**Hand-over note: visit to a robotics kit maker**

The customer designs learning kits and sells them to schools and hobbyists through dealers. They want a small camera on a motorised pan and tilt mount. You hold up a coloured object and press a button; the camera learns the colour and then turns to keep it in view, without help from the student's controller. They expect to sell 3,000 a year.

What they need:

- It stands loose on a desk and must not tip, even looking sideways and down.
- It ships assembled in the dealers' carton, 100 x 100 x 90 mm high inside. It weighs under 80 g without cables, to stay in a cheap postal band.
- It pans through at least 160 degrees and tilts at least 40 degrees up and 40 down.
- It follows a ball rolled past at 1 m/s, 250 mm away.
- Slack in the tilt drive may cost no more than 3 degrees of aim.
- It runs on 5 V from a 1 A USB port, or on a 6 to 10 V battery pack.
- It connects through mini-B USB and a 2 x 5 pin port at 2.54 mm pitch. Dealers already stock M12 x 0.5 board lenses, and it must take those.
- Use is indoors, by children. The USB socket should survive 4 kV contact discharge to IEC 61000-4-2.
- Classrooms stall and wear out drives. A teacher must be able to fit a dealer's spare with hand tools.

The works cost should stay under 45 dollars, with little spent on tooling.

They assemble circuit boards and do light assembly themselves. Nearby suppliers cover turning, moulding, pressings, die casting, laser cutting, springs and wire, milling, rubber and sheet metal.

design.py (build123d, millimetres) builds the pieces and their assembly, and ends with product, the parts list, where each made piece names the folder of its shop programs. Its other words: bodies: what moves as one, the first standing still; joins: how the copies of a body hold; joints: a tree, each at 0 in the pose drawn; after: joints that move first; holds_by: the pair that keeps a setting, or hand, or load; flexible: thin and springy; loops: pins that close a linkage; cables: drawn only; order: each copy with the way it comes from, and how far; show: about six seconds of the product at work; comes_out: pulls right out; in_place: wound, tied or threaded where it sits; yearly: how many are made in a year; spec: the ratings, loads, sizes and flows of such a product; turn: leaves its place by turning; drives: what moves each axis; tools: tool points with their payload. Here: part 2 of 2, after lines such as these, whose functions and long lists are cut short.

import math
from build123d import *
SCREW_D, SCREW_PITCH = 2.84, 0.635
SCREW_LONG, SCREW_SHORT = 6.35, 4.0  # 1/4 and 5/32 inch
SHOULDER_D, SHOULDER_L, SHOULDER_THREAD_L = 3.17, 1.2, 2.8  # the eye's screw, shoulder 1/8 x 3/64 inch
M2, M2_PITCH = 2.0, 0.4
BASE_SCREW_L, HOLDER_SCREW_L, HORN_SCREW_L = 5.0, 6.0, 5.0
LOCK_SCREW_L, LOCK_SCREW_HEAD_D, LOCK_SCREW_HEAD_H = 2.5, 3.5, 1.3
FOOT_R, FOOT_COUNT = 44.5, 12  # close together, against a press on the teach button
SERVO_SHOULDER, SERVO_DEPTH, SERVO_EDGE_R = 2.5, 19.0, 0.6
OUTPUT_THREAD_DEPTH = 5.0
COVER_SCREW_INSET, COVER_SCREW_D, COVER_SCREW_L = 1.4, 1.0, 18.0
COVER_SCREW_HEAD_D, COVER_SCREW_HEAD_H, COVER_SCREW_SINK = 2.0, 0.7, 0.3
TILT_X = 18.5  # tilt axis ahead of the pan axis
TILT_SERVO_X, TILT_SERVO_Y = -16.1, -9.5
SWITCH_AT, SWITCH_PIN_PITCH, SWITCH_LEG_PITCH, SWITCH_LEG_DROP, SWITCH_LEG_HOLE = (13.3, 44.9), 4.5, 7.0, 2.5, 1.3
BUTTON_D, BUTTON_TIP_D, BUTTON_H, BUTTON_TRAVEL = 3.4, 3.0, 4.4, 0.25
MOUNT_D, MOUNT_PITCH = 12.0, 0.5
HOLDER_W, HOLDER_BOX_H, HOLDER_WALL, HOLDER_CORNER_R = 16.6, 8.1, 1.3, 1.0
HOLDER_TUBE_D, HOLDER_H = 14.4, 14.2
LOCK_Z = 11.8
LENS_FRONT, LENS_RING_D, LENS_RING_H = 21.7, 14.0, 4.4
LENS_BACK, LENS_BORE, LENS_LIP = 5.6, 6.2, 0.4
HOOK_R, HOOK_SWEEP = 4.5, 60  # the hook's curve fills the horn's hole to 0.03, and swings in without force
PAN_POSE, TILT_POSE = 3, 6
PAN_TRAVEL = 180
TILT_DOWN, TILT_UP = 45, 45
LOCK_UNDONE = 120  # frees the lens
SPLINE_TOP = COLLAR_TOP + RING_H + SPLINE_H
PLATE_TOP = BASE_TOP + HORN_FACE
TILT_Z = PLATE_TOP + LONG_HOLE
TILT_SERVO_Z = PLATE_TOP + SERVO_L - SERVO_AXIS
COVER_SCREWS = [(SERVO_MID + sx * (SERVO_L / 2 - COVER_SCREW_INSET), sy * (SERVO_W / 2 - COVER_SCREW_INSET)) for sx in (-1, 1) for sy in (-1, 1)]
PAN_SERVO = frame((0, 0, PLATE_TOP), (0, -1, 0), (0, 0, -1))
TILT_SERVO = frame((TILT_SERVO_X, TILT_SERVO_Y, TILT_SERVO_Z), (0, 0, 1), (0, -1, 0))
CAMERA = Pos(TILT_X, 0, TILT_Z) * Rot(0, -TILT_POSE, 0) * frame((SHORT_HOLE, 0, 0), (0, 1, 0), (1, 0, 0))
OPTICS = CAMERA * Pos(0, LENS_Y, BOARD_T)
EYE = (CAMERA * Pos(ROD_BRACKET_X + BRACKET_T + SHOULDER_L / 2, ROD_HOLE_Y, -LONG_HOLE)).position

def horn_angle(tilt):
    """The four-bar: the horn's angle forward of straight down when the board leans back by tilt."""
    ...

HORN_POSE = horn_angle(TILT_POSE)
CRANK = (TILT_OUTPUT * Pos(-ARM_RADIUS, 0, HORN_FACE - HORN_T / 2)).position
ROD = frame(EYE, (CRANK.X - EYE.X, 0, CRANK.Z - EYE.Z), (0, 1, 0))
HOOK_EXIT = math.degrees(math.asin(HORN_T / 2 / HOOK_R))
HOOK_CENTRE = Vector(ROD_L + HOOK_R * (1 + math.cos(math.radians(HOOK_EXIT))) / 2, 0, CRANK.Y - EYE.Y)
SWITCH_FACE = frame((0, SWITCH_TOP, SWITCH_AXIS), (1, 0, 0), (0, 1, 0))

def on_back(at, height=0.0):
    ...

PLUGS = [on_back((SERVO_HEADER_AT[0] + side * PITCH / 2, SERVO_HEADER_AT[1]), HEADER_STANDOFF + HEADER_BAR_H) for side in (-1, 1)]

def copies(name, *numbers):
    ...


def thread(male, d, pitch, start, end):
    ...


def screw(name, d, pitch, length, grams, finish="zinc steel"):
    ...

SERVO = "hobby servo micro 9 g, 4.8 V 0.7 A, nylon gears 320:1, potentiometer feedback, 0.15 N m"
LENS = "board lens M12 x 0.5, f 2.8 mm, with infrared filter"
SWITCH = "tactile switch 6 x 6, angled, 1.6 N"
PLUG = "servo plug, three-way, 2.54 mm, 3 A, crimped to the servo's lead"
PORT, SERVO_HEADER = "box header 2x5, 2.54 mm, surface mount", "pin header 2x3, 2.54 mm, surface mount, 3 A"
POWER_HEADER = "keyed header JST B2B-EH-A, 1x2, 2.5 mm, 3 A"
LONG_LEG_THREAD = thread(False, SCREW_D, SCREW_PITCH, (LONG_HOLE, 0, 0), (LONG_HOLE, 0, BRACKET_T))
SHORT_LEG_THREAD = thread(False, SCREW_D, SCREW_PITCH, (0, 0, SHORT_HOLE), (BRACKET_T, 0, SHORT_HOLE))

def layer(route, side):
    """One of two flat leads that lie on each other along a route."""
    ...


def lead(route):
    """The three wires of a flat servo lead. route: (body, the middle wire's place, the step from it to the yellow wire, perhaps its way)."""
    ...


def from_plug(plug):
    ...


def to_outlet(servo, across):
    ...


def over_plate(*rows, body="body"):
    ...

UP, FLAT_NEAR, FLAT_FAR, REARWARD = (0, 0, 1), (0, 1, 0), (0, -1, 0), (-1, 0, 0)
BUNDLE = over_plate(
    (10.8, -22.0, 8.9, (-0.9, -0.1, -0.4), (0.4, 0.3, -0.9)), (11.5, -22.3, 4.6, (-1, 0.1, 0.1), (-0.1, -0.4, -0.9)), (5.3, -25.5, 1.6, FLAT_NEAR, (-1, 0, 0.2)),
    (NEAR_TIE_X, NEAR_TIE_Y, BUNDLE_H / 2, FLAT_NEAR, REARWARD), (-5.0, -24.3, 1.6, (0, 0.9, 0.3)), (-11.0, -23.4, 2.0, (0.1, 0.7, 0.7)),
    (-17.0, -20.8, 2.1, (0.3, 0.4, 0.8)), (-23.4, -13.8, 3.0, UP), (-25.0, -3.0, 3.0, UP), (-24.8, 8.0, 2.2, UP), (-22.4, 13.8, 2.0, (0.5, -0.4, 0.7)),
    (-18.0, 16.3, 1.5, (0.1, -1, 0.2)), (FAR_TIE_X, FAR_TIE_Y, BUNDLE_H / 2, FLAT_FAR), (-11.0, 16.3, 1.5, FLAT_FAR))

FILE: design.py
TILT_LEAD = [
    *from_plug(PLUGS[0]),
    *over_plate((2.4, -23.0, 18.9, UP, (0.6, -0.8, 0)), body="camera"),
    *layer(BUNDLE, 1),
    *over_plate((-8.4, 14.6, 6.6, (-0.4, -0.9, -0.2)), (-11.5, 13.0, 14.5, (-0.9, -0.3, -0.3)), (-15.4, 15.4, 22.5, (-1, 0, -0.2)),
                (-16.1, 14.6, 27.6, REARWARD), (-16.1, 10.4, 28.6, REARWARD)),
    *to_outlet(TILT_SERVO, REARWARD)]
PAN_LEAD = [
    *from_plug(PLUGS[1]),
    *over_plate((-1.1, -19.8, 18.2, (-0.3, 0, 1), (0.1, -1, 0)), body="camera"),
    *layer(BUNDLE, -1),
    *over_plate((-8.0, 13.0, 1.4, (-0.8, -0.3, 0.5)), (-7.6, 8.0, 2.2, UP), (-7.6, -5.0, 3.2, UP), (-5.2, -10.6, 6.2, (-0.6, 0.4, 0.7)),
                (-0.8, -11.8, 12.0, (-1, 0, 0.2)), (0.0, -10.0, 16.3, REARWARD)),
    *to_outlet(PAN_SERVO, REARWARD)]

AHEAD, BEHIND, ABOVE = list(CAMERA.z_axis.direction), list(-CAMERA.z_axis.direction), list(CAMERA.y_axis.direction)
NEAR, FAR, TOP, BELOW = [0, -1, 0], [0, 1, 0], [0, 0, 1], [0, 0, -1]
LENS_PARTS = ["Lens barrel-1", "Lens front glass-1", "Lens filter-1", *copies("Lens inner glass", 1, 2, 3)]
PINS = [*copies("Port pin", *range(1, 11)), *copies("Servo pin", *range(1, 7)), *copies("Power pin", 1, 2)]
BACK_PARTS = ["Port header-1", "Servo header-1", "Power header-1", "USB socket-1", *PINS]
TILT_PLUG, PAN_PLUG = ["Servo plug-1", *copies("Plug contact", 1, 2, 3)], ["Servo plug-2", *copies("Plug contact", 4, 5, 6)]

product = {
    "name": "Pan/tilt colour-tracking camera",
    "yearly": 3000,
    "pieces": {
        "Base": {"folder": "base", "material": "acrylic", "finish": "#0c0c0d plastic"},
        "Body plate": {"folder": "body_plate", "material": "acrylic", "finish": "#0c0c0d plastic"},
        "Tapped bracket": {"folder": "tapped_bracket", "material": "steel DC01", "finish": "zinc steel", "threads": [LONG_LEG_THREAD, SHORT_LEG_THREAD]},
        "Hinge bracket": {"folder": "hinge_bracket", "material": "steel DC01", "finish": "zinc steel", "threads": [LONG_LEG_THREAD]},
        "Pushrod": {"folder": "pushrod", "material": "stainless spring steel 301", "finish": "stainless steel"},
        "Camera board": {"folder": "camera_board", "material": "FR4", "finish": "black plastic"},
        "Lens holder": {"folder": "lens_holder", "material": "PC", "finish": "#0c0c0d plastic", "threads": [
            thread(False, MOUNT_D, MOUNT_PITCH, (0, 0, HOLDER_H), (0, 0, HOLDER_BOX_H - HOLDER_WALL)),
            thread(False, M2, M2_PITCH, (0, HOLDER_TUBE_D / 2, LOCK_Z), (0, MOUNT_D / 2, LOCK_Z))]},
        "Servo case": {"bought": SERVO, "material": "PC", "finish": "#3d352f plastic", "grams": 7.9,
                       "threads": [thread(False, COVER_SCREW_D, 0.25, (x, y, COVER_SCREW_SINK - SERVO_DEPTH), (x, y, COVER_SCREW_L + 1 - SERVO_DEPTH)) for x, y in COVER_SCREWS]},
        "Servo output": {"bought": SERVO, "material": "PA6", "finish": "white plastic", "grams": 0.3,
                         "threads": [thread(False, M2, M2_PITCH, (0, 0, SPLINE_TOP), (0, 0, SPLINE_TOP - OUTPUT_THREAD_DEPTH))]},
        "Servo cover screw": screw(SERVO, COVER_SCREW_D, 0.25, COVER_SCREW_L, 0.12, "nickel"),
        "Servo plug": {"bought": PLUG, "material": "PBT", "finish": "#2a2a2c plastic", "grams": 0.2},
        "Plug contact": {"bought": PLUG, "material": "phosphor bronze", "finish": "nickel", "grams": 0.06},
        "Round horn": {"bought": "servo horn, round, 21 teeth", "material": "PA6", "finish": "white plastic", "grams": 0.65},
        "Arm horn": {"bought": "servo horn, single arm, 21 teeth", "material": "PA6", "finish": "white plastic", "grams": 0.2},
        "Horn screw": screw("servo horn screw M2 x 5", M2, M2_PITCH, HORN_SCREW_L, 0.2, "nickel"),
        "Long screw": screw("pan head screw 4-40 x 1/4, with locking patch", SCREW_D, SCREW_PITCH, SCREW_LONG, 0.55),
        # It forms its thread in the servo's ear, is done up to 0.1 N m, half of what strips it, and carries under 1 N of the head's weight.
        "Servo screw": screw("thread-forming pan head screw 4-40 x 1/4, trilobular", SCREW_D, -SCREW_PITCH, SCREW_LONG, 0.55),
        "Short screw": screw("pan head screw 4-40 x 5/32", SCREW_D, SCREW_PITCH, SCREW_SHORT, 0.48),
        "Eye screw": {"bought": "pan head shoulder screw 4-40, shoulder 1/8 x 3/64", "material": "steel", "finish": "zinc steel", "grams": 0.5,
                      "threads": [thread(True, SCREW_D, SCREW_PITCH, (0, 0, -SHOULDER_L), (0, 0, -SHOULDER_L - SHOULDER_THREAD_L))]},
        "Bushing": {"bought": "nylon shoulder bush for a 4-40 screw, bore 0.115 inch", "material": "PA6", "finish": "white plastic", "grams": 0.04},
        # It has only the tube's wall for thread, strips at 66 N and needs 10 N: it is done up finger-tight.
        "Lock screw": screw("pan head screw M2 x 2.5", M2, M2_PITCH, LOCK_SCREW_L, 0.13, "blackened steel"),
        "Base screw": {"bought": "TAPPING 2x5"},
        "Holder screw": {"bought": "TAPPING 2x6", "finish": "blackened steel"},
        "Foot": {"bought": "FOOT 8x2.2", "finish": "black rubber"},
        "Servo tie": {"bought": "cable tie 2.5 x 150, nylon, 80 N", "material": "pa66", "finish": "black plastic", "grams": 0.25, "flexible": True},
        "Lead tie": {"bought": "cable tie 2.5 x 100, nylon, 80 N", "material": "pa66", "finish": "black plastic", "grams": 0.13, "flexible": True},
        "Lens barrel": {"bought": LENS, "material": "aluminium", "finish": "#2b2b2e paint", "grams": 3.4,
                        "threads": [thread(True, MOUNT_D, MOUNT_PITCH, (0, 0, LENS_FRONT - LENS_RING_H), (0, 0, LENS_BACK))]},
        "Lens front glass": {"bought": LENS, "material": "glass", "finish": "clear", "grams": 0.27},
        "Lens inner glass": {"bought": LENS, "material": "glass", "finish": "clear", "grams": 0.18},
        "Lens filter": {"bought": LENS, "material": "glass", "finish": "clear", "grams": 0.05},
        "Image sensor": {"bought": "CMOS image sensor OV9715, 1/4 inch, 1280 x 800", "material": "silicon", "finish": "#25353f plastic", "grams": 0.05},
        "Port header": {"bought": PORT, "material": "PBT", "finish": "#2a2a2c plastic", "grams": 1.1},
        "Port pin": {"bought": PORT, "material": "brass", "finish": "gold", "grams": 0.035},
        "Servo header": {"bought": SERVO_HEADER, "material": "PBT", "finish": "#2a2a2c plastic", "grams": 0.13},
        "Servo pin": {"bought": SERVO_HEADER, "material": "brass", "finish": "gold", "grams": 0.035},
        "Power header": {"bought": POWER_HEADER, "material": "PA6", "finish": "#2a2a2c plastic", "grams": 0.11},
        "Power pin": {"bought": POWER_HEADER, "material": "brass", "finish": "nickel", "grams": 0.03},
        "USB socket": {"bought": "USB mini-B socket, upright, surface mount", "material": "steel", "finish": "nickel", "grams": 0.8},
        "Switch body": {"bought": SWITCH, "material": "steel", "finish": "nickel", "grams": 0.45},
        "Switch button": {"bought": SWITCH, "material": "PA6", "finish": "white plastic", "grams": 0.05},
    },
    "bodies": {
        "base": ["Base-1", *copies("Foot", *range(1, FOOT_COUNT + 1)), "Round horn-1", *copies("Base screw", 1, 2), "Servo output-1", "Horn screw-1"],
        "body": ["Body plate-1", *copies("Servo case", 1, 2), *copies("Servo cover screw", *range(1, 9)), *copies("Servo screw", 1, 2),
                 *copies("Servo tie", 1, 2), *copies("Lead tie", 1, 2), *copies("Tapped bracket", 1, 2), *copies("Long screw", 1, 2, 3, 4)],
        "camera": ["Camera board-1", *copies("Hinge bracket", 1, 2), *copies("Bushing", 1, 2), "Tapped bracket-3", *copies("Short screw", 1, 2, 3), "Eye screw-1",
                   "Image sensor-1", "Lens holder-1", *copies("Holder screw", 1, 2), *BACK_PARTS, *TILT_PLUG, *PAN_PLUG, "Switch body-1"],
        "lens": LENS_PARTS,
        "lock": ["Lock screw-1"],
        "button": ["Switch button-1"],
        "horn": ["Servo output-2", "Arm horn-1", "Horn screw-2"],
        "rod": ["Pushrod-1"],
    },
    "joins": [
        *[[foot, "Base-1", "glue"] for foot in copies("Foot", *range(1, FOOT_COUNT + 1))],  # self-adhesive
        *[[f"Bushing-{n}", f"Hinge bracket-{n}", "press"] for n in (1, 2)],
        *[[f"Servo tie-{n}", held, "tie"] for n in (1, 2) for held in ("Servo case-2", "Body plate-1")],
        *[[f"Lead tie-{n}", "Body plate-1", "tie"] for n in (1, 2)],
        *[[part, "Camera board-1", "solder"] for part in (*PINS, "USB socket-1", "Switch body-1", "Image sensor-1")],
        *[[f"Plug contact-{n}", f"Servo pin-{n}", "press"] for n in range(1, 7)],  # sprung contacts that pull off by hand
    ],
    "joints": [
        {"name": "pan", "type": "hinge", "on": "base", "moves": "body", "at": [0, 0, PLATE_TOP], "axis": TOP,
         "range": [PAN_POSE - PAN_TRAVEL / 2, PAN_POSE + PAN_TRAVEL / 2]},
        {"name": "tilt", "type": "hinge", "on": "body", "moves": "camera", "at": [TILT_X, 0, TILT_Z], "axis": NEAR,
         "range": [-TILT_DOWN - TILT_POSE, TILT_UP - TILT_POSE]},
        # Of the servo's 180 degrees the controller allows the horn 54 forward and 49 back from straight down: 27 or more short of the rod's dead centres
        {"name": "tilt horn", "type": "hinge", "on": "body", "moves": "horn", "at": [TILT_SERVO_X, CRANK.Y, TILT_SERVO_Z], "axis": NEAR,
         "range": [horn_angle(tilt) - HORN_POSE for tilt in (TILT_UP, -TILT_DOWN)]},
        {"name": "rod", "type": "hinge", "on": "horn", "moves": "rod", "at": list(CRANK), "axis": NEAR},
        {"name": "focus lock", "type": "screw", "on": "camera", "moves": "lock", "at": list((OPTICS * Pos(0, 0, LOCK_Z)).position), "axis": ABOVE,
         "pitch": M2_PITCH, "range": [0, 360 * (HOLDER_TUBE_D - MOUNT_D) / 2 / M2_PITCH], "comes_out": True},
        {"name": "focus", "type": "screw", "on": "camera", "moves": "lens", "at": list(OPTICS.position), "axis": AHEAD,
         "pitch": MOUNT_PITCH, "range": [360 * way / MOUNT_PITCH for way in (HOLDER_H + LENS_RING_H - LENS_FRONT, HOLDER_H - LENS_BACK)], "comes_out": True,
         "after": {"focus lock": LOCK_UNDONE}, "holds_by": ["Lock screw-1", "Lens barrel-1"]},
        {"name": "teach button", "type": "slide", "on": "camera", "moves": "button", "at": list((on_back(SWITCH_AT) * SWITCH_FACE).position), "axis": ABOVE,
         "range": [-BUTTON_TRAVEL, 0], "holds_by": "hand"},  # the switch's own dome pushes it back
    ],
    "loops": [{"between": ["rod", "camera"], "at": list(EYE), "axis": NEAR}],
    "drives": [
        {"joint": "pan", "by": ["Servo case-1", "Servo output-1"], "rated": 0.05, "peak": 0.15, "speed": 500, "brake": False},
        # The horn turns 0.96 to 1.39 degrees for each degree of tilt: these are the least torque and the least speed over the range.
        {"joint": "tilt", "by": ["Servo case-2", "Servo output-2"], "rated": 0.045, "peak": 0.14, "speed": 360, "brake": False},
    ],
    "tools": [{"on": "Lens barrel-1", "at": list((OPTICS * Pos(0, 0, LENS_FRONT)).position), "payload_kg": 0.027}],
    # Supplies: a 6 to 10 V pack on the header (1.5 A resettable fuse and reverse block, both ahead of the port), or USB from a 1 A port (0.75 A resettable fuse, no backward current).
    # +5V (0.2 A) feeds the lamp, the port and the small regulators; it comes from USB, or from the pack through an NCP1117 that sheds 0.9 W at 10 V.
    # +5VS feeds only the servos (0.7 A each at stall): from the pack through a 2 A step-down converter, which carries both stalled;
    # from USB through a soft-starting switch that limits to 0.6 to 0.72 A, which carries both running, and keeps the processor's supply up when one stalls.
    # From +5V come +3V3 (0.6 A) for processor and flash and +3V3A (0.3 A) for the image sensor on the board, and from that its +1V5 (0.3 A).
    # Each servo has its motor driver and feedback potentiometer inside; its lead (ground, +5VS, pulse) goes to its column of the servo header.
    # Both USB data lines and VBUS are clamped against static by a TVS array beside the socket.
    # The teach button is an input of the processor. There is no brake, fan or stop button: pulling the supply stops both axes.
    "cables": [*lead(TILT_LEAD), *lead(PAN_LEAD)],
    "order": [
        {"put": ["Base-1"]},
        {"put": ["Round horn-1"], "from": TOP, "travel": 10},
        {"put": copies("Base screw", 1, 2), "from": BELOW, "travel": 10},
        {"put": copies("Foot", *range(1, FOOT_COUNT + 1)), "from": BELOW, "travel": 5},
        {"group": "head", "steps": [
            {"put": ["Body plate-1"]},
            {"put": ["Servo case-2", "Servo output-2", *copies("Servo cover screw", 5, 6, 7, 8)], "from": TOP, "travel": 10},
            {"put": ["Arm horn-1"], "from": NEAR, "travel": 10},  # pointing down, with the servo held at mid-travel by a 1.5 ms pulse
            {"put": ["Horn screw-2"], "from": NEAR, "travel": 25},
            {"put": copies("Servo tie", 1, 2), "in_place": "tied"},
            {"put": ["Servo case-1", "Servo output-1", *copies("Servo cover screw", 1, 2, 3, 4)], "from": TOP, "travel": 45},
            {"put": copies("Servo screw", 1, 2), "from": BELOW, "travel": 20},
            {"put": copies("Tapped bracket", 1, 2), "from": TOP, "travel": 30},
            {"put": copies("Long screw", 1, 2), "from": BELOW, "travel": 20},
            {"group": "camera", "steps": [
                {"put": ["Camera board-1"]},
                {"put": ["Image sensor-1"], "from": AHEAD, "travel": 5},
                {"put": BACK_PARTS, "from": BEHIND, "travel": 10},
                {"put": ["Switch body-1", "Switch button-1"], "from": BEHIND, "travel": 15},
                {"put": ["Lens holder-1"], "from": AHEAD, "travel": 10},
                {"put": copies("Holder screw", 1, 2), "from": BEHIND, "travel": 20},
                {"put": LENS_PARTS, "from": AHEAD, "travel": 15},
                {"put": ["Lock screw-1"], "from": ABOVE, "travel": 10},
                *[step for n, inward in ((1, NEAR), (2, FAR)) for step in (
                    {"group": f"hinge {n}", "steps": [{"put": [f"Hinge bracket-{n}"]}, {"put": [f"Bushing-{n}"], "from": inward, "travel": 5}]},
                    {"put": [f"@hinge {n}"], "from": BEHIND, "travel": 15})],
                {"put": copies("Short screw", 1, 2), "from": AHEAD, "travel": 25},
            ]},
            {"put": ["@camera"], "from": [1, 0, 0], "travel": 25},
            {"put": ["Long screw-3"], "from": NEAR, "travel": 15},
            {"put": ["Long screw-4"], "from": FAR, "travel": 15},
            {"put": PAN_PLUG, "path": [[v * 8 for v in BEHIND], [0, -25, 0]]},
            {"put": TILT_PLUG, "path": [[v * 8 for v in BEHIND], [0, -25, 0]]},
            {"put": copies("Lead tie", 1, 2), "in_place": "tied"},
        ]},
        {"put": ["@head"], "from": TOP, "travel": 15},
        {"put": ["Horn screw-1"], "from": BELOW, "travel": 10},
        {"group": "linkage", "steps": [
            {"put": ["Tapped bracket-3"]},
            {"put": ["Pushrod-1"], "from": FAR, "travel": 15},
            {"put": ["Eye screw-1"], "from": FAR, "travel": 15},  # tight on its shoulder, with the eye free on it
        ]},
        # The hook swings into the horn about its own centre, until the bracket lies on the board
        {"put": ["@linkage"], "turn": {"at": list((ROD * Pos(HOOK_CENTRE)).position), "axis": list(ROD.y_axis.direction), "angle": -HOOK_SWEEP - 2 * HOOK_EXIT},
         "from": NEAR, "travel": 15},
        {"put": ["Short screw-3"], "from": AHEAD, "travel": 25},
    ],
    "show": [
        {"move": {"teach button": -BUTTON_TRAVEL}, "seconds": 0.2},
        {"move": {"teach button": 0}, "seconds": 0.2},
        {"move": {"pan": -55, "tilt": -7}, "seconds": 0.9},
        {"move": {"pan": -25, "tilt": 33}, "seconds": 0.9},
        {"move": {"pan": 65, "tilt": 15}, "seconds": 1.3},
        {"move": {"pan": 35, "tilt": -42}, "seconds": 1.1},
        {"move": {"pan": -40, "tilt": -25}, "seconds": 1.0},
        {"move": {"pan": 0, "tilt": 0}, "seconds": 0.8},
    ],
    "spec": {"grams": 77, "volts": 5},
}
